**Product**
A hand-guided overhead lift-assist manipulator. It hangs in a plant's runway, balances the weight of a heavy machined part and lets one person carry it from pallet to fixture.

**Who needs it**
- Machining and assembly lines where parts too heavy to lift go into close-fitting fixtures.
- Each line handles one part. Another line's part must be served by changing only the gripper.

**Volume and price level**
- 60 a year.
- A middle-priced product: cost matters, but not ahead of safe handling.

**Performance**
- Payload 170 kg, lift stroke 1,500 mm, lifting speed 300 mm/s.
- Grips parts whose flange underside lies 250 to 1,500 mm above the floor.
- At least 1.4 m of travel across the runway, and a full turn of the part.
- Steady hand force of 50 N at most for straight moves. Operators walk with it at up to 0.7 m/s.
- The part must not swing while it is being placed.

**Safety**
- On a stop or loss of air, the load stays up and gripped.
- A hanging part cannot be released, nor can one accidental touch release it.

**What it must fit**
- Runway: two parallel tracks at 2,490 mm centres, running face 4.0 m above the floor. Each has a 31 mm slot under a chamber 72 mm wide and 76 mm high; wheel track 48 mm.
- Roof steel leaves 200 mm above the running face.
- At most 3.3 m across the tracks.
- The runway carries 500 kg, part included.
- Part: 136 mm flange over a 116 mm neck, with a 57 mm bore open at the top.
- Air: 0.5 to 0.8 MPa, 600 l/min, G1/4 thread. No electrical supply.

**Environment**
- Indoors, 5 to 40 °C, at times damp.

---

**A stiff mast under a low roof**

The part must not swing, so a rope balancer is out: it carries the weight but leaves the part hanging like a pendulum. I need a rigid mast. A one-piece mast sliding up through a carriage would rise 1.5 m above it, and the roof leaves 200 mm. So the mast telescopes: a fixed 140 mm square column with a 120 mm square slide inside it. Its top ends 140 mm above the runway's running face.

With that face at 4.0 m, the toes' lands work from 160 to 1,660 mm above the floor, which covers the 250 to 1,500 mm asked for. The fixed column ends 2.27 m above the floor, over people's heads.

**What hangs on the rails**

I estimate 245 kg for the machine, so 415 kg with the part. A single cross rail would be lightest, but 50 N of push at the lowered tips acts 3.67 m below the wheels. That is 183 N m, and one rail would let the carriage roll over sideways. Two rails at 790 mm centres take it as a couple of 232 N.

The rails are extruded 6063, 70 x 130 mm, with a running chamber inside and T-slots outside. The cross members use the same section, so one die serves about 430 m a year. I check the rail as a plain 4 mm tube, I = 3.4 million mm⁴, with half of the whole 415 kg at mid-span: 2,036 N x 2,490 / 4 = 1.27 kN m, hence 24 MPa and about 2.8 mm of sag.

The trolleys see their worst with the carriage at its end stop. The column then stands 908 mm off the middle and one track takes at most 86 % of the weight: 1,760 N a trolley, 440 N a wheel. Each trolley hangs its rail on two M8 slot nuts, 880 N each, which bends the 4.5 mm slot lips to under 30 MPa.

The wheels are turned acetal on sealed 6001 bearings, which keeps them quiet and free of grease. Acetal grows when warm and damp, so the bearing sits 0.14 mm tight; 0.05 mm remains after the plastic gives up 0.09 mm, creep not counted.

In the carriage, only the near pair of trolleys has side rollers in the rail's slot. The far pair has a 12 mm neck in a 20 mm slot and floats 4 mm each way, so the rails need not be exactly parallel. Rollers under each rail stop the carriage from tipping when it meets a buffer. At 0.7 m/s even the full 415 kg brings 102 J, and a pair of buffers takes 140 J.

**Lifting with 0.5 MPa**

The slide, foot and gripper weigh about 83 kg by estimate, so the cylinder lifts 253 kg, or 2,480 N. It hangs inside both tubes and pulls, so the rod side counts. An 80 mm bore with a 25 mm rod has 4,540 mm² and would need 0.55 MPa, more than the lowest supply. A 100 mm bore has 7,360 mm² and needs 0.34 MPa; at 0.5 MPa it gives 3,680 N.

At 300 mm/s it draws 2.2 l/s at 0.34 MPa, about 580 l/min of free air. The lift line is therefore 16 mm tube without a throttle.

The cylinder hangs from the cap of a welded head through one floating joint and pulls the foot through another, so it lines itself up. The weight goes through cap, head tube and flange into the slewing ring; the column only guides.

**Keeping the slide straight at full stroke**

Fully lowered, the two rows of guide rollers are 298 mm apart. A 50 N push at the buttons, 1,771 mm below the lower row, loads the upper row with 297 N and the lower with 347 N. More serious is play: each 0.1 mm at the rollers becomes 0.7 mm at the tips. Rolled square tube is not that accurate. Plain plastic pads could be shimmed to suit, but at a friction of 0.15 those 644 N would add 97 N of drag. So I use sixteen needle rollers, each in a holder shimmed 0 to 3 mm until it just bears. Nominal tubes ask for 1.5 mm at both rows. A longer column would spread the rows, but would come down into head height.

**A full turn with hoses**

A fixed stop and a dog would each take their width out of the turn. The stop is therefore a 104 mm toggle that swings 20° each way, which gives the lost width back. A rotary air joint around the 150 mm head would need large, dragging seals. Instead the hoses wind on a drum above the ring and pay out into a pan. A spring-applied caliper on a disc holds the swivel when air fails.

**A grip that does not rely on friction**

Four toes reach 10 mm under the flange, with level lands, so the weight does not push them outward. Each carries 417 N. The toe's root is 20 x 24 mm and 36 mm from the load, which gives 9 MPa. Open, the toes clear the flange by 2 mm a side; a 56 mm pad enters the bore and centres the tool.

One 63 mm piston drives all four jaws through equal-armed levers: 1,400 N at 0.5 MPa, 350 N a jaw. At 0.8 MPa, with the closing spring's 108 N on top, the lever's 7 x 10 mm neck sees about 108 MPa, so levers are hardened 42CrMo4.

A 2 mm air nozzle is shut by a land on one slider only when the toes stand on the neck. Only then does the balance change from empty to loaded. Release takes two buttons on different faces: they lower the load with the jaws shut, and the jaws open only below 0.13 MPa in the cylinder, when the part stands on something, hangs at the bottom of the stroke, or hangs on the rod lock in the 6 s after a stop is reset. So a valve in each toe must block the opening while the flange rests on it.

On a stop, a valve blocks the cylinder while rod lock and caliper close by spring. Once the jaws' air leaks away, piston, rod and pad pull them open with their weight of 13 N, and friction alone would hold the toes under the flange. So a spring in a pocket under the grip piston pushes them shut: 108 N with the toes on the neck, which leaves 24 N a jaw. With the jaws open it pushes 180 N, against 1,560 N of air at 0.5 MPa. The gripper has its own flange, with a 63 mm register, a key and four M12 screws, so another part gets another tool.

**Making sixty a year**

Nothing here pays for moulds or castings. Profiles and tubes are sawn and drilled in jigs; covers, plates and the control box are laser-cut and folded; blocks are milled from bar. The head's seat and spigot are cut after welding, so weld distortion does not reach the ring. Cylinder, ring, caliper, valves, rollers and fittings are bought.

**Building and servicing it**

The rails go on one cross member, the carriage rolls in, and the second cross member closes the frame. Ring, head and drum follow, then column, cylinder and slide, then box, foot, gripper and controls. Supply air crosses the bridge in an energy chain; an 18 mm bundle hangs in a loop behind the column and feeds the tool. For a new filter element the box door comes off: four screws to undo, two hooks to lift out and two pilot tubes to unplug.

**Check against the brief**

- Payload: met on force; proof load to be tested.
- Stroke and heights: met, 1,500 mm and 160 to 1,660 mm.
- Lifting speed: to be tested; 580 of 600 l/min leaves little for losses, and the pressure lost between inlet and cylinder has to be worked out first.
- Cross travel: met, 1,606 mm, of which the longer buffers may take 206 mm. Turn: met, 360°.
- Hand force: to be tested. Rolling drag of 0.8 % would give 33 N; vertically, the cylinder's seals decide: 50 N is only 0.007 MPa on the piston, and their friction and the booster's error must be summed against that.
- Walking speed: to be tested with the load raised, where the buffers suffice; missed with it fully lowered, where a full-speed run into them could put some 16 kN on one pair of guide rollers by my estimate, at or above their static rating. Loads must travel raised until longer, softer buffers cut that load; the 206 mm of cross travel to spare can hold them, and their force has to be worked out. The bridge has no buffers of its own, so the runway's ends need equally soft ones.
- No swing: the rigid mast rules out a pendulum; play and flex at the lowered tips to be tested.
- Stop, air loss and release: holding the load up and gripped is provided for, to be tested; release is missed until toe valves are in, and how they fit into a toe 20 mm high and get their air on a moving jaw has to be worked out. Missed too: bridge and carriage have no brakes, and nothing catches an upward overspeed. A stop must close gentle spring brakes on both, their force worked out for a lowered load, and a slide rising too fast must trip the rod lock, which then has to be rated for braking, and the rod, pushed instead of pulled, checked for buckling.
- Runway fit: met at nominal sizes, with 1 mm of play in the slot and 1 mm under the chamber's roof. Both tracks guide sideways, so their spacing may stray by only 1 mm either way; to be measured along the run before release. If it strays more, plain posts must replace one track's side rollers; they float 2.5 mm each way.
- Roof: met, 140 mm. Width: met, 2,910 mm. Hung mass: met by estimate, 415 kg.
- Part: met, 2 mm clear round the flange and 0.5 mm round the pad. Air connection: met, G1/4, and nothing needs electricity. Gripper change: met, four screws and three air tubes.
- Climate: wheel fit not shown; creep and the bore's tolerance have to be set against the 0.05 mm left, and if they exceed it the wheel needs a metal hub. Sliders, fingers, toes, grip rod and wheel axles are bare steel and need a rust-proof coating.
- Price: not costed.

Three things stay open. The swivel may need 10 to 20 N m, and without handles that is 36 to 71 N from each of two hands on the rim of the 280 mm tool flange; handles further out must cut that. The control box sits about 3.3 m up, so setting the load pressure takes a platform; each line does it once for its part, but filter changes need it too, so the buyer must say whether there is one. With a part at 1,500 mm, the buttons are 1.87 m above the floor; unless the buyer confirms that every operator reaches them, they must move lower. Neither answer is in yet.

The model that follows has none of these four changes yet: toe valves, buffers, brakes and overspeed trip. All four guard people, so it stays unreleased until they are in and tested.

design.py (build123d, millimetres) builds the pieces and their assembly, and ends with product, the parts list, where each made piece names the folder of its shop programs. Its other words: bodies: what moves as one, the first standing still; joins: how the copies of a body hold; joints: a tree, each at 0 in the pose drawn; stops: copies that meet at the end of a range; loops: pins that close a linkage; couples: gears, screws, belts and cables; followers: pushed along until they touch; rolls: how it runs on the floor; cables: drawn only; order: each copy with the way it comes from, and how far; show: about six seconds of the product at work; stands: false if it is held, hung or bolted down; mounted: what a wall, door or bench holds; along: threaded on before the wire is fixed; pushed: stays until it is moved on; part_of: the larger machine; carries: the load of its use; yearly: how many are made in a year; spec: the ratings, loads, sizes and flows of such a product; drives: what moves each axis; tools: tool points with their payload. Part 1 of 4:

FILE: design.py
"""T-shaped overhead lift-assist manipulator: hand-guided, air-balanced, 170 kg, 1500 mm stroke."""
import math
from contextlib import contextmanager

from build123d import *


# ---- Standards
PITCH = {4: 0.7, 5: 0.8, 6: 1, 8: 1.25, 10: 1.5, 12: 1.75}  # ISO 261 coarse
CLEAR = {4: 4.5, 5: 5.5, 6: 6.6, 8: 9, 10: 11, 12: 13.5, 20: 21, 25: 25.5}  # ISO 273
HEAD = {4: 7, 5: 8.5, 6: 10, 8: 13, 10: 16, 12: 18}  # ISO 4762
BUTTON_HEAD = {4: 7.6, 5: 9.5, 6: 10.5, 8: 14}  # ISO 7380
LOCK_WASHERS = {4: (4.3, 7, 0.5), 5: (5.3, 9, 0.6), 8: (8.4, 13, 0.8), 10: (10.5, 16, 1)}  # serrated and conical, pressed flat under the head
G14, G14_PITCH, G14_CORE, G14_DEPTH = 13.16, 1.337, 11.8, 8  # ISO 228 G1/4 port
G38 = 16.66  # ISO 228 G3/8 port, of the same pitch
GLAND_D, ROD_THREAD, FINE_PITCH, THIN_NUT_H = 25, 20, 1.5, 10  # M25 x 1.5 gland, M20 x 1.5 rod end, ISO 4035
SLOT_W, SLOT_LIP, SLOT_ROOM, SLOT_DEPTH = 8.2, 4.5, 17, 12.5  # size 8 T-slot
BEARING_ID, BEARING_OD, BEARING_W = 12, 28, 8  # 6001
CLIP_D, CLIP_W = 11.5, 1  # DIN 471 for 12
ROLLER_D, ROLLER_W, ROLLER_STUD, ROLLER_SHANK, ROLLER_HOLE = 19, 11, 20, 10, 8.1  # KR19 stud roller
GUIDE_D, GUIDE_W, GUIDE_PIN, GUIDE_PIN_L = 16, 12, 5, 20  # NATV5 yoke roller on an ISO 2338 pin
YOKE_D, YOKE_W, YOKE_BORE = 30, 15, 10  # NATR10 yoke roller
CORD, SEAL_GROOVE = 3, 4  # ISO 3601 O-rings
PORT_SEAL_ID, PORT_CORD, SEAL_SEAT = 10, 2, (14, 1.6)  # face seals, squeezed 20 %
DOWEL_D, WASHER_T = 8, 2.5  # ISO 2338, ISO 7089 M12
FITTING_H, PILOT_H, GLAND_H = 22, 14, 32
AIRWAY, PILOT_WAY = 8, 5  # drilled air passages
BUSH_HOLE, BUSH_D, BUSH_WALL = 16, 20, 4  # hose bushes in 4 mm walls
PILOT_BUSH_HOLE, PILOT_BUSH_D = 8, 12
LIFT_TUBE, LIFT_BUSH_HOLE, LIFT_BUSH_D, PILOT_PASS = 16, 20, 24, 13  # the lift line and its bush; wall holes behind pilot ports
LEAD, SEAT_LEAD = 0.5, 1  # lead-in chamfers

# ---- Bridge
RAIL_TOP = 2290  # heights count from the raised finger tips
RAIL_W, RAIL_H, RAIL_L, RAIL_X, RAIL_WALL = 70, 130, 2870, 395, 4
RAIL_Z, RAIL_IN = RAIL_TOP - RAIL_H, RAIL_X - RAIL_W / 2
LIP, TRACK_H, TRACK_SLOT = 8, 58, 20  # running chamber
SIDE_SLOT_V, SCREW_PORT_V, SLOT_BOSS = 92, 108, 25
RAIL_LINES_V, RAIL_LINE_U, LINE_W = (12, 123), 22, 2.5
CROSS_Y = (RAIL_L - RAIL_W) / 2
CAP_T, CAP_RIM, CAP_WINDOW, CAP_PANEL = 20, 2, (48, 68, 15), (60, 118, 2)
CAP_LUG_U, CAP_LUGS_V, CAP_LUG_D, CAP_LUG_T = 43, (26, 106), 16, 4
TONGUE, EAR_U, EAR_W = 20, 22, 16  # the cap's tongues in the rail
CAP_SCREWS_V, CAP_HOLE_V, CAP_SINK = (24, 115), 22, 11
BUFFER_D, BUFFER_L, BUFFER_STUD, BUFFER_V = 50, 100, 14, LIP + TRACK_H / 2  # a pair takes 140 J in 60 mm
BRACKET_LEG, BRACKET_H, BRACKET_T, BRACKET_HOLES = 75, 70, 8, (32, 60)
TOW_PLATE, TOW_X, TOW_PITCH, TOW_SEAT = (110, 64, 14), 55, 44, 5
HOOD_YS, TRAY_H, TRAY_W, TRAY_T, TRAY_Z = (-500, 360), 128, 40, 2, 2168
TRAY_YS, TRAY_WEB, TRAY_LIP, TRAY_HOLES = (-1200, 640), 98, 13, (-1150, -200, 200, 600)
INLET, INLET_Y, INLET_Z, INLET_HOLES = (42, 100, 105), -580, 2235, (-30, 30)
INLET_OUT_V, INLET_IN_V = 38, 83

# ---- Trolleys
TROLLEY_Y = 1245
BRIDGE_RUN = 600
SADDLE, SADDLE_CHEEK, SADDLE_SCREW_V = (102, 86, 16), 20, -12
TROLLEY_FOOT, FOOT_CORNER, FOOT_PITCH = (150, 96, 18), 20, 64
POST_D, POST_H, POST_XS = 26, 39, (-44, 0, 44)
BODY_T, BODY_AXLE, BODY_GLIDE_X, BODY_TOP = 50, (72, 20), 18, 60
BODY_OUTLINE = [(-92, 0), (100, 0), (100, BODY_TOP), (-110, BODY_TOP), (-110, 28)]
BODY_GAPS, BODY_GAP_W, BODY_GAP_DEPTH = (-36, 0, 36), 11, 32
BODY_EYE, BODY_EYE_D, BODY_EYE_HOLE = (105, 57), 24, 9
SOCKET_V, SOCKET_D, SOCKET_DEPTH = 41, 15, 10
BODY_SPOT_V, BODY_SPOT = 14, (14, 4)
GLIDE_D, GLIDE_H, GLIDE_STUD = 19, 12, 15
RUNWAY_SPREAD = 5  # wider track for a runway with a slot of 31 and a chamber of 72 x 76
WHEEL_D, WHEEL_W, WHEEL_IN, WHEEL_BAY = 46, 16, 11, 50
WHEEL_PRESS = 0.14  # on the bearing; warm and damp, the acetal gives up 0.09 of it
WEB_T, AXLE_D, AXLE_SHOULDER, AXLE_END, AXLE_COLLAR = 16, 16, 15, 27, (19, 2.5)
HANGER_HALF = [(35, -30), (35, 10), (92, 10), (92, 40), (70, 58)]
HANGER_AXLE, HANGER_ROLLER, LIFT_ROLLER, NUT_SINK = (45, LIP + WHEEL_D / 2), (80, 10), (10, -10), (19, 5)
HANGER_NECK, HANGER_NECK_V = 12, (-3, 10)  # floats 4 each way in the far rail's slot

# ---- Carriage
CAR_Y, CAR_HALF, CAR_TOP = -85, 420, 2130
CORNER, HANGER_PITCH = (64, 70, 95), 48
BEAM_W, BEAM_H, SIDE_BEAM_H, BEAM_CORE_V, SIDE_STEP = 40, 80, 60, 20, 12
END_BEAM_L, SIDE_BEAM_L, BEARER_L = 2 * RAIL_X - CORNER[0], 2 * CAR_HALF - CORNER[1], 2 * CAR_HALF + BEAM_W
BEARER_X, SHOE, SHOE_PITCH, SHOE_SEAT = 195, (100, 40, 20), 70, 9
DECK, DECK_Z, DECK_BORE, DECK_HOLES = (430, 480, 15), CAR_TOP + SHOE[2], 226, (-180, 0, 180)
ARM_REACH, ARM_FOOT, ARM_H, ARM_T, ARM_Y, ARM_Z, ARM_HOLES = 138, 75, 44, 4, -400, 2184, (30, 58)
CHAIN_H, CHAIN_R, TRAY_LOOP_L = 19, 37, 640  # energy chain
TRAY_HOSE_X, TRAY_HOSE_Z = TRAY_T + INLET[0] / 2 - RAIL_IN, 2198
SUPPLY, SUPPLY_X, SUPPLY_PITCH, SUPPLY_V = (100, 50, 65), 80, 70, 26
SUPPLY_IN_Y, SUPPLY_OUT_Y, CHECK_ROOM, CHECK_L, CHECK_NOSE_D = 13, -12, 27, 32, 10  # the airways pass either side of the bolts
SHUTOFF, SHUTOFF_HOLES_V = (50, 50, 65), (8, 52)
PLATE, PLATE_PITCH, BEAM_PLATE_X = (84, 28, 1), 72, -100
TRAVEL = RAIL_L / 2 - TONGUE - BUFFER_L - CAR_HALF - HANGER_HALF[2][0]

# ---- Swivel
COL_Y = 20
RING_ID, RING_OD, RING_RACE, RING_H, RING_STEP = 220, 330, 275, 28, 4  # four-point slewing ring
INNER_PCD, OUTER_PCD, RING_BOLTS = 242, 308, 12
RING_SEAT, RING_SPIGOT_H, RING_FIT = 3, 5, 0.1  # the deck's recess and the head's spigot centre the races
RING_Z = DECK_Z - RING_SEAT
HEAD_FLANGE_D, HEAD_FLANGE_T, HEAD_FLANGE_Z = 280, 15, RING_Z + RING_H + RING_STEP
DRUM_D, DRUM_H, DRUM_WINDOW, DRUM_PLATE_T, PILOT_V, SUPPLY_WAY_V, SPOT_FACE = 270, 32, 160, 2, 25, 11, 1.2
DRUM_Z = HEAD_FLANGE_Z + HEAD_FLANGE_T + DRUM_PLATE_T
DRUM_ELBOW, PILOT_ELBOW = (11, 24), (7, 14)  # height and leg
SUPPLY_DROP, BRAKE_DROP, LIFT_DROP, LOCK_DROP = (93, -28), (93, 28), (96, 0), (90, 50)  # hoses through the ring
DISC_D, DISC_T, DISC_Z = 340, 4, DRUM_Z + DRUM_H
BRAKE_POST, BRAKE_R, BRAKE_ANGLE, BRAKE_PITCH, CALIPER_H, CALIPER_POT = (60, 36, 68), 192, 120, 40, 22, 14
DOG_R, DOG_W, END_STOP_ANGLE, END_STOP_R = 158, 24, 60, 234
TOGGLE_W, TOGGLE_T, TOGGLE_REST, TOGGLE_BORE, SLEEVE_D, SLEEVE_H = 28, 10, 55, 16.25, 16, 10.5
TOGGLE_L = END_STOP_R - DOG_R
TOGGLE_SWING = round(math.degrees(math.asin((DOG_W + TOGGLE_W) / 2 / TOGGLE_L)))
STOP_BLOCK, STOP_BLOCK_U = (70, 100, 33), -22
PAN_T, PAN_HALF, PAN_FLANGE, PAN_YS, PAN_HOLES, PAN_GAP = 2, 174.5, 208, (-90, -605), (-150, -500), 4
PAN_SUPPLY, PAN_PILOT, PAN_LOOP_Y, PAN_ELBOW = (154, -110), (120, -150), -370, (16, 32)
GUARD_R, GUARD_ANGLES, GUARD_H = 178, (35, 90, 145), 80  # posts that keep the hoses on the drum

# ---- Column
COL_TOP, HEAD_CAP_T = 2495, 12
CAP_Z = COL_TOP - HEAD_CAP_T
HEAD_W, HEAD_WALL, HEAD_R, HEAD_Z = 150, 3, 14, 2045
HEAD_WINDOW = HEAD_W + 1.5  # in the flange: takes the tube as rolled, which the welding jig centres
COL_W, COL_WALL, COL_R, COL_Z = 140, 4, 12, 630
SLIDE_W, SLIDE_WALL, SLIDE_R, SLIDE_Z, SLIDE_TOP = 120, 4, 10, 458, 2480
PLUG_D, PLUG_T, PLUG_SEAT, PLUG_DEPTH = 78, 5, 72, 4
SCREW_LANE, TOP_SCREW_Z = 50, 2468
COLLAR_T, COLLAR_GAP, COLLAR_WASHER = 10, 1, (5.3, 15, 1.2)
COLLAR_W = HEAD_W + 2 * COLLAR_T
COLUMN_SHIM = (16, (HEAD_W - COL_W) / 2 - HEAD_WALL)  # strips 1 to 3 thick, to suit the two tubes
UPPER_COLLAR_Z, UPPER_COLLAR_H, UPPER_SCREW_Z = 2032, 43, 2060
LOWER_COLLAR_Z, LOWER_COLLAR_H, LOWER_SCREW_Z = 1878, 57, 1906
SPLICE_T, SPLICE_TONGUE = 5, 120
BAND_W, BAND_R, LOWER_BAND_H, BAND_LANE, BAND_SCREWS_V = 160, 8, 125, 52, (14, 111)
UPPER_BAND_Z, UPPER_BAND_H, STRAP_T = 1022, 75, 2
LUG_END, LUG_HOLE, LUG_HOLES_V = 117, 109, (14, 61)
STANDOFF_H, STANDOFF_STUD, STANDOFF_TAP = (BAND_W - COL_W) / 2 - STRAP_T, 6, 6.5
GUIDE_LANE, MOUTH_Z, TOP_ROLLER_Z, GREASE_HOLE = 30, 657, 2455, 20  # the tracks lie beside the tubes' seams
HOLDER, HOLDER_HOLE, HOLDER_DEPTH, HOLDER_PITCH, HOLDER_WINDOW = (50, 30, 3.5), 25, 8.5, 36, 20.4
HOLDER_BOSS, HOLDER_SINK = HOLDER_HOLE - 0.2, 9
GUIDE_SHIM = 1.5  # 0 to 3 to suit the tubes, so that each roller just bears
GUIDE_AXLE = (COL_W - SLIDE_W - GUIDE_D) / 2 + GUIDE_SHIM
NOTCH_W, NOTCH_DEPTH = 26, 44
DUCT_W, DUCT_D, DUCT_WALL, DUCT_R, DUCT_Z, DUCT_L = 120, 70, 2, 4, 785, 775
DUCT_LANE, DUCT_SCREWS_V, DUCT_SPACER, CLAMP_V, CLAMP_PITCH = 50, (25, 750), (116, 25, 4), 65, 36
BUNDLE_D = 18
BUNDLE_CORES = {"supply": (3, 0), "run": (-3.1, 5.2), "release": (-5.7, 2), "load": (-5.7, -2), "lift": (-3.1, -5.2)}  # one 10 mm and four 4 mm tubes
BUNDLE_X, BUNDLE_Y, LOOP_Z = -10, COL_W / 2 + DUCT_SPACER[2] + DUCT_D / 2, 580  # the bundle's hanging loop

# ---- Lift cylinder
STROKE = 1500
LIFT_BORE, LIFT_ROD, BARREL_OD, TRANSFER_D, TRANSFER_R = 100, 25, 106, 14, 61.5
REAR_COVER, ROD_COVER, ROD_LOCK, LIFT_PISTON, BUMPER_T = 55, 48, 100, 40, 5
PORT_POST, PORT_X, LIFT_PORT_Z, LOCK_PORT_Z = (16, 26, 96), 48, 2450, 2472
BURST_D, BURST_L, LIFT_LEG = 22, 32, 28
JOINT_D, JOINT_L, JOINT_FLANGE, JOINT_PCD, JOINT_GRIP, SINK_D = 50, 90, (60, 16), 44, 20, 18  # floating joint at each end
BARREL_Z = CAP_Z - JOINT_L - THIN_NUT_H

# ---- Control box: x across, y up, z out from its back
BOX_W, BOX_H, BOX_D, BOX_T, BOX_LIP, DOOR_T = 280, 460, 88, 1.5, 22, 2
BOX_X, BOX_Z = 70, 1645
DOOR_SCREWS = (254, 436)
KNOB_V, KNOB_D, GAUGE_V, GAUGE, GAUGE_CUT, LABEL_V = 140, 62, 50, (66, 32), (58, 24), -128
KNOB_HOLE, CLINCH_HOLE = 30, 5.4
STIFFENER_U, STIFFENER_VS = -75, (85, -133)
STIFFENER = (20, 250, 5)
GROMMET_VS, GROMMET_W, GROMMET_D, GROMMET_HOLE = (140, -175), 22, 32, 22
HOOK_US, HOOK_W, HOOK_LEG, HOOK_SCREW_V = (-55, 42), 16, 26, 213
HOOK_LIP, HOOK_SLOT, HOOK_NOTCH = 11, (HOOK_W + 0.6, 4.5), 3
VENT_AT, VENT_D, VENT_L, VENT_HOLE = (-118, 60), 18, 22, 12
PORT_W, LIFT_U, PILOT_U, SUPPLY_U = 45, -35, 10, 55
VALVE_PLATE, BOX_GLAND = (230, 430, 5), (92, -60)
BOX_MOUNTS = [(u, v) for u in (-80, -18) for v in (-200, 200)]
VALVE_FOOT_T, VALVE_EAR, FILTER_U, FILTER_ELBOW = 4, 7, 74, (34, 24)  # the filter's bowl drops past the distributor
VALVES = {  # place, size, pilot ports on the front, tubes below and above
    "Filter regulator": ((FILTER_U, 70), (40, 40, 58), [], ()),
    "Distributor": ((FILTER_U - FILTER_ELBOW[0], -45), (30, 50, 52), [(0, 15), (0, -15)], (12, 12)),
    "Booster": ((LIFT_U, -85), (66, 66, 55), [(-20, 0)], (12, LIFT_TUBE)),
    "Unload valve": ((LIFT_U, -5), (30, 44, 53), [(0, 0)], (LIFT_TUBE, LIFT_TUBE)),
    "Blocking valve": ((LIFT_U, 90), (40, 50, 53), [(0, -15), (-10, 15), (0, 15), (-12, -15)], (LIFT_TUBE, LIFT_TUBE)),
    "Lock timer": ((-88, -5), (22, 44, 34), [(6, 10), (-6, 10)], ()),
    "Selector": ((-88, -158), (26, 50, 34), [(0, 18), (0, 6), (0, -6), (0, -18)], ()),
    "Tare regulator": ((-85, 160), (34, 40, 40), [(0, 10), (0, -10)], ()),
}

# ---- Hose carrier and foot
CARRIER_W, CARRIER_D, CARRIER_AT, CARRIER_Z, CARRIER_L = 60, 45, (125, -40), 605, 765
CARRIER_WALL, CARRIER_PORTS, CARRIER_GROOVE = 3, (46, 31), (6, 5)
CARRIER_FOOT_H, CARRIER_FOOT_END, CARRIER_FOOT_D, CARRIER_CAP = 35, 168, 54, (64, 49, 24)
CARRIER_LUG_T, CARRIER_LUG_END, CARRIER_SCREWS, NUT_PLATE = 16, 48, (3, 37), (96, 70, 10)
CARRIER_DRAIN_U, CARRIER_DRAIN_V, CARRIER_DRAIN_D, BONDING_X = 11.5, 10, 10, 159
CAP_ARM_W, CAP_ARM_L = 44, BUNDLE_Y - CARRIER_AT[1]
FOOT_Z, FOOT_TOP, FOOT_SCREW_Z, FOOT_LANE, FOOT_WALL = 246, 450, 475, 30, 5
ROD_PLATE_H, ROD_PLATE_WEB, SCREW_POCKET, JOINT_SEAT = 40, 20, 64, 3
SPIGOT_SHIM = (9, 15, 1.5)  # takes up the scatter of the slide's bore and clears its seam
FOOT_SPIGOT_W = SLIDE_W - 2 * (SLIDE_WALL + SPIGOT_SHIM[2])
JOINT_Z = FOOT_TOP + ROD_PLATE_H - JOINT_SEAT
ROD_END_Z = JOINT_Z + JOINT_L - JOINT_GRIP
MANIFOLD, MANIFOLD_Z, MANIFOLD_LANE, MANIFOLD_PORTS = (52, 140, 38), 410, 22, [(-34, 40), (-30, -40)]
MANIFOLD_BLANK = (-16, 26)
MANIFOLD_WAY = 9
GRIP_VALVE, GRIP_VALVE_SCREWS = (48, 130, 48), [(-12, 56), (-12, -56)]
GRIP_VALVE_PORTS = [(-32, -35), (-35, 0), (-35, 35)]
STOP_VALVE, STOP_Y, STOP_Z, STOP_PITCH = (52, 50, 42), -33, 426, 24
RELEASE, RELEASE_AT, RELEASE_PITCH, RELEASE_PORT_V = (44, 52, 24), (20, 386), 28, 16  # the second hand's button
BUTTON_D, BUTTON_WELL = 14, (18, 5)
INTERLOCK, INTERLOCK_Z, INTERLOCK_PITCH, INTERLOCK_PORT = (84, 22, 30), 267, 64, 10
ENTRY_Y, ENTRY_Z, ENTRY_L, DRAIN_V = -25, 345, 62, 44
FEED_Y, FEED_Z = MANIFOLD_PORTS[0][1], 507
CROSSING_Z, FEED_X, INTERLOCK_HOLE = 300, -12, (36, 341)
STOP_PORT_V, INTERLOCK_WAY, FEED_HOLE = 8, (10, 7), 18  # ports in the valves' backs
GRIP_PILOTS = {"load": -40, "run on": -20, "open": 0, "release": 20, "run": 40}

# ---- Gripper
FLANGE_D, TOOL_FLANGE_T, GRIP_FLANGE_T = 280, 12, 18
TOOL_Z = FOOT_Z - TOOL_FLANGE_T
GRIP_FLANGE_Z = TOOL_Z - GRIP_FLANGE_T
TOOL_BOLT_R, TOOL_BOLT_ANGLES, UNION_R = 112, (30, 150, 210, 330), 118
SPIGOT_D, SPIGOT_H, SENSE_HOLE = 63, 6, (-120, 28)  # 63 H7 tool register
DRAIN_HOLES = [(x, y) for x in (-42, 42) for y in (-42, 42)]  # inside the foot tube
KEY, KEY_R, KEY_ANGLE = (22, 28, 6), 132, 225
GRIP_POST_R, HEX_POST_AF, ROUND_POST_D = 75, 46, 30
POST_SINK = 12  # takes a post screw's head and its lock washer
HOUSING_AF, HOUSING_Z, HOUSING_H = 200, 110, 36
HOUSING_HOLE_V = 14
GRIP_POST_Z = HOUSING_Z + HOUSING_H
GRIP_POST_H = GRIP_FLANGE_Z - GRIP_POST_Z
LOBE_AF, LOBE_R, LOBE_W, LOBE_T = 210, 170, 64, 30
LOBE_Z = HOUSING_Z - LOBE_T
STOP_SCREW_R, NOZZLE_R = 128, 154
NOZZLE_D, SENSE_LAND, SENSE_POCKET, PART_NECK = 2, (3, 8), (20, 2), 116
GRIP_OD = 100
GRIP_BORE, GRIP_ROD, GRIP_FLOOR, GRIP_RECESS, GRIP_PORT_V = 63, 20, 28, 2, 15
GRIP_SEAL_ID, GRIP_SEAL_DEPTH, GRIP_FLAT, RISER_R, FEED_R = 78, 2.4, 48.5, 36, 24
CENTRE_BORE, BARREL_SPIGOT, HOUSING_DOWELS = 48, 10, [(72, 30), (-72, -30)]
JAW_HALF, PISTON_H, PISTON_SEAT, PISTON_ROOT, ROD_ROOT = 7, 30, 6, 58, 15
SPRING_POCKET = (14, 20, 20)  # radii and depth, in the piston's underside
JAW_SPRING = (31, 37, SPRING_POCKET[2] - LEAD)  # drawn as a sleeve, as short as the open jaws press it
PISTON_Z = GRIP_POST_Z + GRIP_FLOOR + JAW_HALF
LEVER_R, LEVER_ARM, LEVER_T, LEVER_HUB, LEVER_NECK, LEVER_BALL = 40, 24, 10, 18, 7, 12
LEVER_Z, LEVER_BORE = HOUSING_Z + DOWEL_D / 2, DOWEL_D + 0.1
LEVER_ROOM, LEVER_ROOM_H, LEVER_WINDOW, LEVER_PIN_L = 112, 18, 13, 30
SPOOL_D, SPOOL_T, STEM_D, ROD_SEAL_Z = 44, 6, 16, 155
TEE_W, TEE_H, TEE_V, NECK_W, SLIDE_FIT = 36, 8, 7, 24, 0.1
SLIDER_IN, SLIDER_OUT, SLIDER_DROP = 27, 170, 24
FINGER_W, FINGER_H, FINGER_R, FINGER_GAP = 52, 78, 131, 2
FINGER_Z = LOBE_Z - FINGER_GAP - FINGER_H
FINGER_PITCH, FINGER_SCREW_V, TOE_SCREWS_V, SIDE_SCREW_V, FINGER_SINK = 24, 67, (14, 38), 26, 9
TOE_T, TOE_H, TOE_REACH, TOE_TIP = 20, 50, 42, 20
TOE_LEAD, PAD_LEAD = (8, 12), (6, 10)  # lead-ins, across and high
GRIP_STROKE = FINGER_R - FINGER_W / 2 - TOE_REACH - PART_NECK / 2  # of the jaws, until the toes meet the part's neck
PAD_D, PAD_T, PAD_Z = 56, 20, 30

# ---- Modelling helpers
UP, DOWN, EAST, WEST, NORTH, SOUTH = (0, 0, 1), (0, 0, -1), (1, 0, 0), (-1, 0, 0), (0, 1, 0), (0, -1, 0)
STANDING, HANGING = (Align.CENTER, Align.CENTER, Align.MIN), (Align.CENTER, Align.CENTER, Align.MAX)
BOTH, QUARTERS = (-1, 1), (0, 90, 180, 270)


def on(x, y, z, out=UP, along=None):
    """A place on a face, its z axis pointing out of the metal."""
    return Plane((x, y, z), x_dir=along, z_dir=out).location


def around(width, lanes, z, turns=QUARTERS):
    """Places on the faces of a square tube."""
    return [Rot(0, 0, a) * on(width / 2, u, z, EAST, UP) for a in turns for u in lanes]


def bolt_circle(pcd, count, z, out=UP, start=0):
    return [Rot(0, 0, start + 360 * k / count) * on(pcd / 2, 0, z, out) for k in range(count)]


def pair(half):
    return (-half, half)


def raised(places, by):
    return [p * Pos(0, 0, by) for p in places]


def drill(places, d, depth):
    with Locations(*places):
        Cylinder(d / 2, depth, align=HANGING, mode=Mode.SUBTRACT)


def tap(places, d, depth):
    """A blind thread, its core drilled three pitches deeper."""
    drill(places, d, depth)
    drill(places, round(d - PITCH[d], 1), depth + 3 * PITCH[d])


def counterbore(places, d, sink, depth):
    drill(places, HEAD[d] + 2, sink)
    drill(places, CLEAR[d], depth)


def port(places, depth, way=AIRWAY):
    """A G1/4 port and the passage behind it."""
    drill(places, G14, G14_DEPTH)
    drill(places, G14_CORE, G14_DEPTH + 2.2)
    drill(places, way, depth)


def pilot_tap(places, depth):
    """An M5 port, its core drilled on as the passage."""
    drill(places, 5, 6)
    drill(places, 4.2, depth)


def boss(places, d, height):
    with Locations(*places):
        Cylinder(d / 2, height, align=STANDING)


def hexagon(af, z, height, mode=Mode.ADD):
    with BuildSketch(Plane.XY.offset(z)) as s:
        RegularPolygon(af / 2, 6, major_radius=False)
    extrude(s.sketch, height, mode=mode)


def turned(profile, mode=Mode.ADD):
    """Revolves a list of (radius, z) about Z."""
    with BuildSketch(Plane.XZ) as s:
        Polygon(*profile, align=None)
    revolve(s.sketch, Axis.Z, mode=mode)


def groove(radius, root, z, width):
    return [(radius, z - width / 2), (root, z - width / 2), (root, z + width / 2), (radius, z + width / 2)]


def mirrored(half):
    return half + [(-x, y) for x, y in reversed(half)]


def tube_section(w, h, wall, r):
    with BuildSketch() as s:
        RectangleRounded(w, h, r)
        RectangleRounded(w - 2 * wall, h - 2 * wall, r - wall, mode=Mode.SUBTRACT)
    return s.sketch


def angle_section(a, b, t, r=None):
    """A folded angle, its heel at the origin, bent at a radius of one thickness or r."""
    r = r or t
    with BuildSketch() as s:
        Polygon((0, 0), (a, 0), (a, t), (t, t), (t, b), (0, b), align=None)
        fillet(s.vertices().sort_by_distance((t, t, 0))[0], r)
        fillet(s.vertices().sort_by_distance((0, 0, 0))[0], r + t)
    return s.sketch


def rim(part, d, z):
    """The edge of a bore or spigot, for its lead-in."""
    return part.edges().filter_by(GeomType.CIRCLE).filter_by(lambda e: abs(2 * e.radius - d) + abs(e.arc_center.Z - z) < 0.01)


T_SLOT = mirrored([(4.5, -SLOT_DEPTH), (SLOT_ROOM / 2, -8), (SLOT_ROOM / 2, -SLOT_LIP), (SLOT_W / 2, -SLOT_LIP), (SLOT_W / 2, 0)])


# ---- Bridge
def rail_section():
    """Running chamber below, T-slots on top and on the inner (+x) side."""
    inside, web = RAIL_W - 2 * RAIL_WALL, LIP + TRACK_H + RAIL_WALL
    deep = SLOT_DEPTH + RAIL_WALL
    low = (Align.CENTER, Align.MIN)
    with BuildSketch() as s:
        RectangleRounded(RAIL_W, RAIL_H, 3, align=low)
        with Locations((0, LIP)):
            RectangleRounded(inside, TRACK_H, 2, align=low, mode=Mode.SUBTRACT)
        Rectangle(TRACK_SLOT, LIP, align=low, mode=Mode.SUBTRACT)
        with Locations((0, web)):
            RectangleRounded(inside, RAIL_H - RAIL_WALL - web, 2, align=low, mode=Mode.SUBTRACT)
        with Locations(Pos(0, RAIL_H), Pos(RAIL_W / 2, SIDE_SLOT_V) * Rot(0, 0, -90)):
            Polygon(*mirrored([(6.5, -deep), (SLOT_BOSS / 2, -9.5), (SLOT_BOSS / 2, 0)]), align=None)
            Polygon(*T_SLOT, align=None, mode=Mode.SUBTRACT)
        with Locations((0, SCREW_PORT_V)):
            Circle(7)
            Circle(2.5, mode=Mode.SUBTRACT)
        with Locations(*[(-RAIL_W / 2, v) for v in RAIL_LINES_V], *[(u, RAIL_H) for u in pair(RAIL_LINE_U)]):
            Rectangle(LINE_W, LINE_W, mode=Mode.SUBTRACT)
    return s.sketch


RAIL_SIDE_HOLES = [on(-RAIL_W / 2, y, v, WEST) for y in pair((RAIL_L - TONGUE) / 2) for v in CAP_SCREWS_V]


def make_rail():
    with BuildPart() as p:
        extrude(Plane.XZ * rail_section(), RAIL_L / 2, both=True)
        drill(RAIL_SIDE_HOLES, CLEAR[5], RAIL_WALL)
        drill([on(0, s * RAIL_L / 2, SCREW_PORT_V, (0, s, 0)) for s in BOTH], 6, 16)
    return p.part


def make_cross_member():
    with BuildPart() as p:
        extrude(Plane.XZ * rail_section(), RAIL_IN, both=True)
        drill([on(-RAIL_W / 2, 0, TRACK_H, WEST)], 6, RAIL_WALL)
        drill([on(-RAIL_W / 2, y, v, WEST) for y in pair(RAIL_X - CAP_LUG_U) for v in CAP_LUGS_V], 4, RAIL_WALL)
    return p.part


def cap_lugs(side):
    return [on(side * CAP_LUG_U, v, CAP_LUG_T) for v in CAP_LUGS_V]


def end_cap(side):
    """z = 0 is the rail's end; the tongues enter the rail, and two lugs lie on the cross member."""
    with BuildPart() as p:
        with BuildSketch() as outline:
            with Locations((0, RAIL_H / 2)):
                RectangleRounded(RAIL_W + 2 * CAP_RIM, RAIL_H + 2 * CAP_RIM, 7)
        extrude(amount=CAP_T)
        with BuildSketch() as s:
            add(outline.sketch)
            with Locations(*[(side * CAP_LUG_U / 2, v) for v in CAP_LUGS_V]):
                SlotCenterToCenter(CAP_LUG_U, CAP_LUG_D)
            fillet([s.vertices().sort_by_distance((side * RAIL_W / 2, v + dv, 0))[0] for v in CAP_LUGS_V for dv in pair(CAP_LUG_D / 2)], 5.5)
        extrude(amount=CAP_LUG_T)
        with BuildSketch():
            with Locations((0, LIP + TRACK_H / 2)):
                RectangleRounded(RAIL_W - 2 * RAIL_WALL - 0.4, TRACK_H - 1, 4)
            with Locations(*[(u, CAP_SCREWS_V[1]) for u in pair(EAR_U + 0.8)]):
                RectangleRounded(EAR_W, EAR_W, 3)
        extrude(amount=-TONGUE)
        for w, h, depth in (CAP_PANEL, CAP_WINDOW):
            with BuildSketch(Plane.XY.offset(CAP_T)):
                with Locations((0, RAIL_H / 2)):
                    RectangleRounded(w, h, 5.5)
            extrude(amount=-depth, mode=Mode.SUBTRACT)
        drill(cap_lugs(side), CLEAR[4], CAP_LUG_T)
        counterbore([on(0, SCREW_PORT_V, CAP_T)], 6, CAP_SINK, CAP_T)
        counterbore([on(0, CAP_HOLE_V, CAP_T)], 6, CAP_SINK, CAP_T + TONGUE)
        tap([on(0, BUFFER_V, -TONGUE, DOWN)], 8, BUFFER_STUD + 2)
        tap([on(-side * (RAIL_W / 2 - RAIL_WALL), v, -TONGUE / 2, (-side, 0, 0)) for v in CAP_SCREWS_V], 5, 10)
    return p.part


def make_left_end_cap():
    return end_cap(1)


def make_right_end_cap():
    return end_cap(-1)


def make_corner_bracket():
    with BuildPart() as p:
        with BuildSketch():
            Rectangle(BRACKET_LEG, BRACKET_T, align=Align.MIN)
            Rectangle(BRACKET_T, BRACKET_LEG, align=Align.MIN)
        extrude(amount=BRACKET_H / 2, both=True)
        drill([on(u, BRACKET_T, 0, NORTH) for u in BRACKET_HOLES] + [on(BRACKET_T, u, 0, EAST) for u in BRACKET_HOLES], CLEAR[8], BRACKET_T)
    return p.part


def make_tow_plate():
    """Pushes the runway's hose festoon along."""
    with BuildPart() as p:
        with BuildSketch():
            RectangleRounded(*TOW_PLATE[:2], 4)
        extrude(amount=TOW_PLATE[2])
        counterbore([on(x, 0, TOW_PLATE[2]) for x in pair(TOW_PITCH / 2)], 8, TOW_PLATE[2] - TOW_SEAT, TOW_PLATE[2])
    return p.part


def make_hose_tray():
    """A lipped floor for the hose over the carriage's whole travel, and a hood over its middle."""
    t, w, h = TRAY_T, TRAY_W, TRAY_H
    bends = [((0, 0), 2 * t), ((w, 0), 2 * t), ((0, h), 2 * t), ((t, t), t), ((w - t, t), t), ((t, h - t), t)]
    with BuildPart() as p:
        with BuildSketch(Plane.XZ.offset(-TRAY_YS[1])) as s:
            Polygon((0, 0), (w, 0), (w, TRAY_LIP), (w - t, TRAY_LIP), (w - t, t), (t, t), (t, h - t), (w, h - t), (w, h), (0, h), align=None)
            for corner, r in bends:
                fillet(s.vertices().sort_by_distance((*corner, 0))[0], r)
        extrude(amount=TRAY_YS[1] - TRAY_YS[0], dir=SOUTH)
        for y, side in zip(HOOD_YS, (Align.MAX, Align.MIN)):
            with Locations((0, y, TRAY_WEB)):
                Box(w, RAIL_L, h, align=(Align.MIN, side, Align.MIN), mode=Mode.SUBTRACT)
        drill([on(0, y, RAIL_Z + SIDE_SLOT_V - TRAY_Z, WEST) for y in (*TRAY_HOLES, *[INLET_Y + u for u in INLET_HOLES])], CLEAR[8], t)
    return p.part


def make_inlet_block():
    w, l, h = INLET
    with BuildPart() as p:
        Box(w, l, h, align=STANDING)
        fillet(p.edges().filter_by(Axis.X), 3)
        drill([on(w / 2, y, RAIL_Z + SIDE_SLOT_V - INLET_Z, EAST) for y in INLET_HOLES], CLEAR[8], w)
        port([on(0, 0, h)], h - INLET_OUT_V + 6, 10)
        port([on(-w / 2, 0, INLET_IN_V, WEST)], w / 2)
        port([on(0, l / 2, INLET_OUT_V, NORTH)], l / 2)
    return p.part


# ---- Trolleys
def roller_seats(places):
    """A plain hole for the stud's shank, tapped below it."""
    drill(places, ROLLER_HOLE, ROLLER_SHANK)
    tap(places, 8, ROLLER_STUD + 2)


def make_trolley_saddle():
    w, l, t = SADDLE
    with BuildPart() as p:
        with BuildSketch(Plane.XY.offset(t)):
            RectangleRounded(w, l, 8)
        extrude(amount=-t - SADDLE_CHEEK)
        Box(RAIL_W + 0.4, l, SADDLE_CHEEK, align=HANGING, mode=Mode.SUBTRACT)
        drill([on(0, y, t) for y in pair(FOOT_PITCH / 2)], CLEAR[8], t)
        drill([on(-w / 2, 0, SADDLE_SCREW_V, WEST)], 8, (w - RAIL_W) / 2)
    return p.part


def make_trolley_foot():
    w, l, t = TROLLEY_FOOT
    with BuildPart() as p:
        with BuildSketch() as s:
            Rectangle(w, l)
            chamfer(s.vertices(), FOOT_CORNER)
            fillet(s.vertices(), 8)
        extrude(amount=t)
        drill([on(0, y, t) for y in pair(FOOT_PITCH / 2)], CLEAR[8], t)
        counterbore([on(x, 0, 0, DOWN) for x in POST_XS], 10, 11, t)
    return p.part


def post(height):
    with BuildPart() as p:
        Cylinder(POST_D / 2, height, align=STANDING)
        chamfer(p.edges().filter_by(GeomType.CIRCLE), 1)
        drill([on(0, 0, height)], CLEAR[10], height)
    return p.part


def make_trolley_post():
    return post(POST_H)


def make_roller_post():
    """Carries a side roller at the height of the runway's slot."""
    return post(POST_H - YOKE_W)


def make_trolley_body():
    ax, az = BODY_AXLE
    with BuildPart() as p:
        with BuildSketch(Plane.XZ) as s:
            Polygon(*BODY_OUTLINE, align=None)
            with Locations(BODY_EYE):  # takes the safety rope
                Circle(BODY_EYE_D / 2)
            fillet(s.vertices().filter_by(lambda v: v.X < BODY_EYE[0]), 9)
            with Locations(*[(x, BODY_TOP) for x in BODY_GAPS]):
                SlotOverall(2 * BODY_GAP_DEPTH, BODY_GAP_W, rotation=90, mode=Mode.SUBTRACT)
            fillet(s.vertices().filter_by(lambda v: v.Y > BODY_TOP - 1 and abs(v.X) < ax), 4)
        extrude(amount=BODY_T / 2, both=True)
        drill([on(x, side * BODY_T / 2, az, (0, side, 0)) for x in pair(ax) for side in BOTH], WHEEL_BAY, (BODY_T - WEB_T) / 2)
        drill([on(x, WEB_T / 2, az, NORTH) for x in pair(ax)], AXLE_D, WEB_T)
        drill([on(BODY_EYE[0], BODY_T / 2, BODY_EYE[1], NORTH)], BODY_EYE_HOLE, BODY_T)
        drill([on(BODY_OUTLINE[-1][0], 0, SOCKET_V, WEST)], SOCKET_D, SOCKET_DEPTH)
        tap([on(x, 0, 0, DOWN) for x in POST_XS], 10, 22)
        tap([on(x, 0, BODY_TOP) for x in pair(BODY_GLIDE_X)], 8, GLIDE_STUD + 2)
        drill([on(0, side * BODY_T / 2, BODY_SPOT_V, (0, side, 0)) for side in BOTH], *BODY_SPOT)
    return p.part


LIFT_ROLLERS = [on(s * LIFT_ROLLER[0], s * WEB_T / 2, LIFT_ROLLER[1], (0, s, 0)) for s in BOTH]
ROLLER_NUTS = [at * on(0, 0, -WEB_T, DOWN) for at in LIFT_ROLLERS]
SIDE_ROLLERS = [on(x, 0, HANGER_ROLLER[1], DOWN) for x in pair(HANGER_ROLLER[0])]


def make_hanger_plate():
    """The carriage's trolley; z = 0 is the rail's underside."""
    with BuildPart() as p:
        with BuildSketch(Plane.XZ) as s:
            Polygon(*mirrored(HANGER_HALF), align=None)
            fillet(s.vertices().filter_by(lambda v: v.Y > 0 and abs(v.X) < HANGER_ROLLER[0]), 9)
        extrude(amount=WEB_T / 2, both=True)
        with Locations(*[(0, y, sum(HANGER_NECK_V) / 2) for y in pair(WEB_T / 2)]):
            Box(2 * HANGER_ROLLER[0], WEB_T - HANGER_NECK, HANGER_NECK_V[1] - HANGER_NECK_V[0], mode=Mode.SUBTRACT)
        drill([on(x, WEB_T / 2, HANGER_AXLE[1], NORTH) for x in pair(HANGER_AXLE[0])], AXLE_D, WEB_T)
        drill(LIFT_ROLLERS, ROLLER_HOLE, WEB_T)
        drill(ROLLER_NUTS, *NUT_SINK)
        roller_seats(SIDE_ROLLERS)
        tap([on(x, 0, CAR_TOP - RAIL_Z, DOWN) for x in pair(HANGER_PITCH / 2)], 8, 17)
    return p.part


def axle(spread):
    seat, journal, shoulder, end = AXLE_D / 2 + 0.025, BEARING_ID / 2, AXLE_SHOULDER + spread, AXLE_END + spread
    half = [(seat, shoulder - LEAD), (seat - LEAD, shoulder), (journal, shoulder),
            *groove(journal, CLIP_D / 2, shoulder + BEARING_W + 0.55, CLIP_W + 0.1), (journal, end - LEAD), (journal - LEAD, end), (0, end)]
    with BuildPart() as p:
        turned([(r, -z) for r, z in reversed(half)] + half)
        boss([on(0, 0, WEB_T / 2)], *AXLE_COLLAR)
    return p.part


def make_axle():
    return axle(0)


def make_bridge_axle():
    return axle(RUNWAY_SPREAD)


def make_wheel():
    """The shoulder lies behind the bearing, so that the wheel cannot creep off it."""
    r, seat, depth = WHEEL_D / 2, (BEARING_OD - WHEEL_PRESS) / 2, AXLE_SHOULDER - WHEEL_IN
    with BuildPart() as p:
        turned([(12.5, 0), (r - 1.5, 0), (r, 1.5), (r, WHEEL_W - 1.5), (r - 1.5, WHEEL_W), (seat + 1, WHEEL_W), (seat, WHEEL_W - 1), (seat, depth), (12.5, depth)])
    return p.part


# ---- Carriage
def beam_section():
    """40 x 80 profile: T-slots on both edges and on the +x side, the other side closed."""
    with BuildSketch() as s:
        RectangleRounded(BEAM_W, BEAM_H, 3)
        with Locations(Pos(0, BEAM_H / 2), Pos(0, -BEAM_H / 2) * Rot(0, 0, 180), *[Pos(BEAM_W / 2, v) * Rot(0, 0, -90) for v in pair(BEAM_CORE_V)]):
            Polygon(*T_SLOT, align=None, mode=Mode.SUBTRACT)
        RectangleRounded(BEAM_W - 7, 16, 2, mode=Mode.SUBTRACT)
        with Locations(*[(0, v) for v in pair(BEAM_CORE_V)]):
            Circle(3.4, mode=Mode.SUBTRACT)
            with Locations((-12, 0)):
                RectangleRounded(9, 17, 2, mode=Mode.SUBTRACT)
    return s.sketch


def side_section():
    """40 x 60 profile: a T-slot in each side, a groove along each edge."""
    with BuildSketch() as s:
        RectangleRounded(BEAM_W, SIDE_BEAM_H, 3)
        with Locations(*[Pos(side * BEAM_W / 2, 0) * Rot(0, 0, -90 * side) for side in BOTH]):
            Polygon(*T_SLOT, align=None, mode=Mode.SUBTRACT)
        RectangleRounded(8, 22, 2, mode=Mode.SUBTRACT)
        with Locations(*[(0, v) for v in pair(SIDE_BEAM_H / 2)]):
            RectangleRounded(SLOT_W, 5, 1, mode=Mode.SUBTRACT)
        with Locations(*[(0, v) for v in pair(BEAM_CORE_V)]):
            Circle(3.4, mode=Mode.SUBTRACT)
            with Locations(*[(u, 0) for u in pair(12)]):
                RectangleRounded(9, 14, 2, mode=Mode.SUBTRACT)
    return s.sketch


def beam_cores(length):
    return [on(0, s * length / 2, v, (0, s, 0)) for s in BOTH for v in pair(BEAM_CORE_V)]


def make_side_beam():
    with BuildPart() as p:
        extrude(Plane.XZ * side_section(), SIDE_BEAM_L / 2, both=True)
        drill(beam_cores(SIDE_BEAM_L), 8, 23)
    return p.part


def make_end_beam():
    with BuildPart() as p:
        extrude(Plane.XZ * beam_section(), END_BEAM_L / 2, both=True)
        drill(beam_cores(END_BEAM_L), 8, 20)
        drill([on(-BEAM_W / 2, u - BEAM_PLATE_X, v, WEST) for u in pair(PLATE_PITCH / 2) for v in pair(BEAM_CORE_V)], 4, 4)
    return p.part


def make_bearer():
    with BuildPart() as p:
        extrude(Plane.XZ * beam_section(), BEARER_L / 2, both=True)
    return p.part


CORNER_END_HOLES = [on(-CORNER[0] / 2, 0, v - BEAM_H / 2, WEST) for v in pair(BEAM_CORE_V)]
CORNER_HANGER_HOLES = [on(0, y, -CORNER[2], DOWN) for y in pair(HANGER_PITCH / 2)]


def corner_side_holes(side):
    return [on(SIDE_STEP, side * CORNER[1] / 2, v - BEAM_H / 2 - SIDE_STEP, (0, side, 0)) for v in pair(BEAM_CORE_V)]


def make_corner_block():
    with BuildPart() as p:
        Box(*CORNER, align=HANGING)
        drill(CORNER_END_HOLES, CLEAR[8], CORNER[0])
        drill(corner_side_holes(1), CLEAR[8], CORNER[1])
        drill(CORNER_HANGER_HOLES, CLEAR[8], CORNER[2])
        fillet(p.edges().filter_by(Axis.X).filter_by(lambda e: abs(e.center().Y) > HANGER_PITCH / 2), 4)
    return p.part


def make_bearer_shoe():
    with BuildPart() as p:
        Box(*SHOE, align=STANDING)
        drill([on(x, 0, SHOE[2]) for x in pair(SHOE_PITCH / 2)], CLEAR[8], SHOE[2])
        counterbore([on(0, 0, 0, DOWN)], 8, SHOE[2] - SHOE_SEAT, SHOE[2])
    return p.part


def guard_posts(z):
    return [Rot(0, 0, a) * on(GUARD_R, 0, z) for a in GUARD_ANGLES]


def make_deck():
    """The slewing ring's outer race stands in its milled recess."""
    w, l, t = DECK
    with BuildPart() as p:
        with BuildSketch():
            RectangleRounded(w, l, 15)
            Circle(DECK_BORE / 2, mode=Mode.SUBTRACT)
        extrude(amount=t)
        drill([on(0, 0, t)], RING_OD + RING_FIT, RING_SEAT)
        chamfer(rim(p, RING_OD + RING_FIT, t), SEAT_LEAD)
        drill(bolt_circle(OUTER_PCD, RING_BOLTS, t), CLEAR[10], t)
        drill([on(x, y, t) for x in pair(BEARER_X) for y in DECK_HOLES], CLEAR[8], t)
        drill([BRAKE_AT * on(x, 0, t) for x in pair(BRAKE_PITCH / 2)], 8, t)
        drill([END_STOP * at for at in stop_screws(t)], CLEAR[10], t)
        drill(guard_posts(t), 6, t)
        drill([on(*PAN_SUPPLY, t)], BUSH_HOLE, t)
    return p.part


def make_hose_pan():
    """Hangs between the bearers and takes the hose that the drum pays out; z = 0 is its floor."""
    t, half, high = PAN_T, PAN_HALF, DECK_Z + BEAM_H - DRUM_Z
    bends = [((half, -t), 2 * t), ((half - t, 0), t), ((half, high), t), ((half - t, high + t), 2 * t)]
    with BuildPart() as p:
        with BuildSketch(Plane.XZ.offset(-PAN_YS[0])) as s:
            Polygon(*mirrored([(half, -t), (half, high), (PAN_FLANGE, high), (PAN_FLANGE, high + t), (half - t, high + t), (half - t, 0)]), align=None)
            for (x, y), r in bends:
                fillet([s.vertices().sort_by_distance((side * x, y, 0))[0] for side in BOTH], r)
        extrude(amount=PAN_YS[0] - PAN_YS[1] - 2 * t, dir=SOUTH)
        extrude(Plane.YZ * Pos(PAN_YS[1], -t) * angle_section(high, high, t), half - 3 * t, both=True)  # end wall
        drill([on(0, 0, 0)], DISC_D + 2 * PAN_GAP, t)
        drill([on(*PAN_SUPPLY, 0)], CLEAR[20], t)
        drill([on(*PAN_PILOT, 0)], PILOT_BUSH_HOLE, t)
        drill([on(x, y, high + t) for x in pair(BEARER_X) for y in PAN_HOLES], CLEAR[8], t)
    return p.part


def make_hose_arm():
    """Its foot lies on y = 0; the hose passes through the long leg."""
    with BuildPart() as p:
        extrude(angle_section(ARM_FOOT, ARM_REACH, ARM_T), ARM_H)
        drill([on(u, 0, DECK_Z + BEAM_H / 2 + BEAM_CORE_V - ARM_Z, SOUTH) for u in ARM_HOLES], CLEAR[8], ARM_T)
        drill([on(0, -TRAY_HOSE_X - BEARER_X - BEAM_W / 2, TRAY_HOSE_Z - ARM_Z, WEST)], BUSH_HOLE, ARM_T)
    return p.part

def make_supply_block():
    """In at -x to the check valve's nose; from the room round its neck out to the shut-off valve at +x."""
    w, d, h = SUPPLY
    with BuildPart() as p:
        Box(w, d, h, align=STANDING)
        drill([on(x, 0, h) for x in pair(SUPPLY_PITCH / 2)], CLEAR[8], h)
        port([on(-w / 2, SUPPLY_IN_Y, SUPPLY_V, WEST)], w / 2)
        drill([on(w / 2, SUPPLY_OUT_Y, SUPPLY_V, EAST)], AIRWAY, w / 2)
        port([on(0, -d / 2, SUPPLY_V, SOUTH)], d / 2 + SUPPLY_IN_Y + 5, CHECK_NOSE_D)
        drill([on(0, -d / 2, SUPPLY_V, SOUTH)], G14_CORE, CHECK_ROOM)
        tap([on(w / 2, SUPPLY_OUT_Y, v, EAST) for v in SHUTOFF_HOLES_V], 5, 12)
    return p.part


def make_rating_plate():
    with BuildPart() as p:
        with BuildSketch():
            RectangleRounded(*PLATE[:2], 2)
        extrude(amount=PLATE[2])
        drill([on(u, 0, PLATE[2]) for u in pair(PLATE_PITCH / 2)], CLEAR[4], PLATE[2])
    return p.part


# ---- Swivel
DROP_HOLES = ((SUPPLY_DROP, 22, 22), (LIFT_DROP, LIFT_BUSH_HOLE, LIFT_BUSH_D), (BRAKE_DROP, 16, 22), (LOCK_DROP, 9, 15))  # in the flange, in the drum plate
CLAMP_HOLES = [(x, y) for x in pair(40) for y in pair(88)]  # hold the head while its seat is cut


def make_head_flange():
    """z = 0 is the seat on the inner race; seat and spigot are cut after welding, square to the tube."""
    t, spigot = HEAD_FLANGE_T, RING_ID - RING_FIT
    with BuildPart() as p:
        with BuildSketch():
            Circle(HEAD_FLANGE_D / 2)
            with PolarLocations(DOG_R / 2, 1, END_STOP_ANGLE + 180):  # the dog that meets the stop toggle
                SlotCenterToCenter(DOG_R, DOG_W)
        extrude(amount=t)
        boss([on(0, 0, 0, DOWN)], spigot, RING_SPIGOT_H)
        chamfer(rim(p, spigot, -RING_SPIGOT_H), LEAD)
        with BuildSketch():
            RectangleRounded(HEAD_WINDOW, HEAD_WINDOW, HEAD_R)
        extrude(amount=t, both=True, mode=Mode.SUBTRACT)
        drill(bolt_circle(INNER_PCD, RING_BOLTS, t), CLEAR[10], t)
        for spot, d, _ in DROP_HOLES:
            drill([on(*spot, t)], d, t + RING_SPIGOT_H)
        drill([on(*spot, t) for spot in CLAMP_HOLES], CLEAR[8], t + RING_SPIGOT_H)
    return p.part


def make_drum_plate():
    """With the drum and the brake disc it forms the spool that the hoses wind on."""
    t = DRUM_PLATE_T
    with BuildPart() as p:
        with BuildSketch():
            Circle(DISC_D / 2)
            RectangleRounded(DRUM_WINDOW, DRUM_WINDOW, HEAD_R + 4, mode=Mode.SUBTRACT)
        extrude(amount=t)
        drill(bolt_circle(INNER_PCD, RING_BOLTS, t), CLEAR[10], t)
        for spot, _, d in DROP_HOLES:
            drill([on(*spot, t)], d, t)  # its thin edges stand back from the hoses
    return p.part


SUPPLY_ANGLE, PILOT_ANGLE = (math.degrees(math.atan2(y, x)) for x, y in (SUPPLY_DROP, BRAKE_DROP))
DRUM_SUPPLY = Rot(0, 0, SUPPLY_ANGLE) * on(DRUM_D / 2 - SPOT_FACE, 0, SUPPLY_WAY_V, EAST, NORTH)
DRUM_PILOT = Rot(0, 0, PILOT_ANGLE) * on(DRUM_D / 2 - SPOT_FACE, 0, PILOT_V, EAST, NORTH)


def make_hose_drum():
    """Each port in its rim is drilled through to a port underneath."""
    r = DRUM_D / 2
    reach = round(r - SPOT_FACE - math.hypot(*SUPPLY_DROP))
    with BuildPart() as p:
        turned([(0, 0), (r, 0), (r, DRUM_H - LEAD), (r - LEAD, DRUM_H), (0, DRUM_H)])
        with BuildSketch():
            RectangleRounded(DRUM_WINDOW, DRUM_WINDOW, HEAD_R + 4)
        extrude(amount=DRUM_H, mode=Mode.SUBTRACT)
        drill(bolt_circle(INNER_PCD, RING_BOLTS, DRUM_H), CLEAR[10], DRUM_H)
        drill([on(*LIFT_DROP, DRUM_H)], LIFT_BUSH_D, DRUM_H)
        drill([on(*LOCK_DROP, DRUM_H)], PILOT_BUSH_D, DRUM_H)
        port([on(*SUPPLY_DROP, 0, DOWN)], SUPPLY_WAY_V + 6)
        drill([on(*BRAKE_DROP, 0, DOWN)], 5, 6)
        drill([on(*BRAKE_DROP, 0, DOWN)], 4.2, PILOT_V + 3)
        drill(raised([DRUM_SUPPLY], SPOT_FACE), 18, SPOT_FACE)
        drill(raised([DRUM_PILOT], SPOT_FACE), 12, SPOT_FACE)
        port([DRUM_SUPPLY], reach, 7)
        pilot_tap([DRUM_PILOT], reach)
    return p.part


def stop_screws(z, out=UP):
    """The toggle's pivot, then the sleeve that it rests on at each end of its swing."""
    rests = [(Rot(0, 0, s * TOGGLE_SWING) * Pos(-TOGGLE_REST, -s * (TOGGLE_W + SLEEVE_D) / 2)).position for s in BOTH]
    return [on(0, 0, z, out)] + [on(at.X, at.Y, z, out) for at in rests]


BRAKE_AT = Rot(0, 0, BRAKE_ANGLE + 90) * Pos(0, -BRAKE_R, 0)
END_STOP = Rot(0, 0, END_STOP_ANGLE) * Pos(END_STOP_R, 0, 0)


def make_stop_block():
    with BuildPart() as p:
        with Locations((STOP_BLOCK_U, 0)):
            Box(*STOP_BLOCK, align=STANDING)
        drill(stop_screws(STOP_BLOCK[2]), CLEAR[10], STOP_BLOCK[2])
    return p.part


def make_stop_toggle():
    """Gives way by the dog's width to either side, so that the swivel makes one whole turn; pivot and nose are greased."""
    with BuildPart() as p:
        with BuildSketch():
            with Locations((-TOGGLE_L / 2, 0)):
                SlotCenterToCenter(TOGGLE_L, TOGGLE_W)
        extrude(amount=TOGGLE_T)
        drill([on(0, 0, TOGGLE_T)], TOGGLE_BORE, TOGGLE_T)
    return p.part


def make_stop_sleeve():
    with BuildPart() as p:
        Cylinder(SLEEVE_D / 2, SLEEVE_H, align=STANDING)
        chamfer(p.edges().filter_by(GeomType.CIRCLE), LEAD)
        drill([on(0, 0, SLEEVE_H)], 10.2, SLEEVE_H)
    return p.part


def make_brake_disc():
    with BuildPart() as p:
        with BuildSketch():
            Circle(DISC_D / 2)
            RectangleRounded(HEAD_W + 2, HEAD_W + 2, HEAD_R, mode=Mode.SUBTRACT)
        extrude(amount=DISC_T)
        drill(bolt_circle(INNER_PCD, RING_BOLTS, DISC_T), CLEAR[10], DISC_T)
        drill([on(*LIFT_DROP, DISC_T)], LIFT_BUSH_HOLE, DISC_T)
        drill([on(*LOCK_DROP, DISC_T)], PILOT_BUSH_HOLE, DISC_T)
    return p.part


def make_brake_post():
    with BuildPart() as p:
        Box(*BRAKE_POST, align=STANDING)
        drill([on(x, 0, BRAKE_POST[2]) for x in pair(BRAKE_PITCH / 2)], CLEAR[8], BRAKE_POST[2])
    return p.part


# ---- Column
LOWER_LANES = (-SCREW_LANE, 0, SCREW_LANE)


def make_head_tube():
    with BuildPart() as p:
        extrude(tube_section(HEAD_W, HEAD_W, HEAD_WALL, HEAD_R), CAP_Z - HEAD_Z)
        with Locations((0, 0, -HEAD_Z)):
            drill(around(HEAD_W, pair(SCREW_LANE), TOP_SCREW_Z), CLEAR[5], HEAD_WALL)
            drill(around(HEAD_W, pair(SCREW_LANE), UPPER_SCREW_Z), CLEAR[5], HEAD_WALL)
            drill([on(HEAD_W / 2, 0, LIFT_PORT_Z, EAST)], BURST_D + 2, HEAD_WALL)
            drill([on(HEAD_W / 2, 0, LOCK_PORT_Z, EAST)], 11, HEAD_WALL)
    return p.part


def joint_bolts(z, out=UP):
    return bolt_circle(JOINT_PCD, 4, z, out, 45)


CYLINDER_SCREWS = joint_bolts(HEAD_CAP_T - PLUG_DEPTH)


def make_head_cap():
    with BuildPart() as p:
        with BuildSketch():
            RectangleRounded(HEAD_W - 1, HEAD_W - 1, HEAD_R)  # a step for the weld, which is ground flush
        extrude(amount=HEAD_CAP_T)
        drill([on(0, 0, HEAD_CAP_T)], PLUG_SEAT, PLUG_DEPTH)
        with Locations(*CYLINDER_SCREWS):
            CounterSinkHole(CLEAR[8] / 2, SINK_D / 2, counter_sink_angle=90)
    return p.part


def make_cap_plug():
    seat = PLUG_SEAT / 2 - 0.25
    with BuildPart() as p:
        turned([(0, 0.5 - PLUG_DEPTH), (seat - LEAD, 0.5 - PLUG_DEPTH), (seat, 1 - PLUG_DEPTH), (seat, 0), (PLUG_D / 2, 0), (PLUG_D / 2, PLUG_T - 1), (PLUG_D / 2 - 1, PLUG_T), (0, PLUG_T)])
    return p.part


def make_column_shim():
    """Lies between column and head tube, from the upper collar's screw at x = 0 to the top one."""
    (w, t), pitch = COLUMN_SHIM, TOP_SCREW_Z - UPPER_SCREW_Z
    with BuildPart() as p:
        with BuildSketch():
            with Locations((pitch / 2, 0)):
                SlotCenterToCenter(pitch, w)
        extrude(amount=t)
        drill([on(x, 0, t) for x in (0, pitch)], CLEAR[6], t)
    return p.part


def collar(height, lanes, v):
    """One of four bars that lap each other at the corners, so that they lie on a tube of any size; z = 0 is its inner face."""
    with BuildPart() as p:
        with Locations((COLLAR_GAP - HEAD_W / 2, 0)):
            Box(HEAD_W + COLLAR_T - COLLAR_GAP, height, COLLAR_T, align=Align.MIN)
        drill([on(u, v, COLLAR_T) for u in lanes], CLEAR[5], COLLAR_T)
    return p.part


def make_upper_collar():
    return collar(UPPER_COLLAR_H, pair(SCREW_LANE), UPPER_SCREW_Z - UPPER_COLLAR_Z)


def make_lower_collar():
    return collar(LOWER_COLLAR_H, LOWER_LANES, LOWER_SCREW_Z - LOWER_COLLAR_Z)


def splice_outline(width):
    low = (Align.CENTER, Align.MIN)
    with BuildSketch() as s:
        Rectangle(SPLICE_TONGUE, HEAD_Z - LOWER_COLLAR_Z, align=low)
        with Locations((0, LOWER_COLLAR_H)):
            Rectangle(width, UPPER_COLLAR_Z - LOWER_COLLAR_Z - LOWER_COLLAR_H, align=low)
        with Locations(*[(u, LOWER_SCREW_Z - LOWER_COLLAR_Z) for u in LOWER_LANES]):
            Circle(CLEAR[6] / 2, mode=Mode.SUBTRACT)
    return s.sketch


def make_wide_splice_plate():
    with BuildPart() as p:
        extrude(splice_outline(HEAD_W), SPLICE_T)
    return p.part
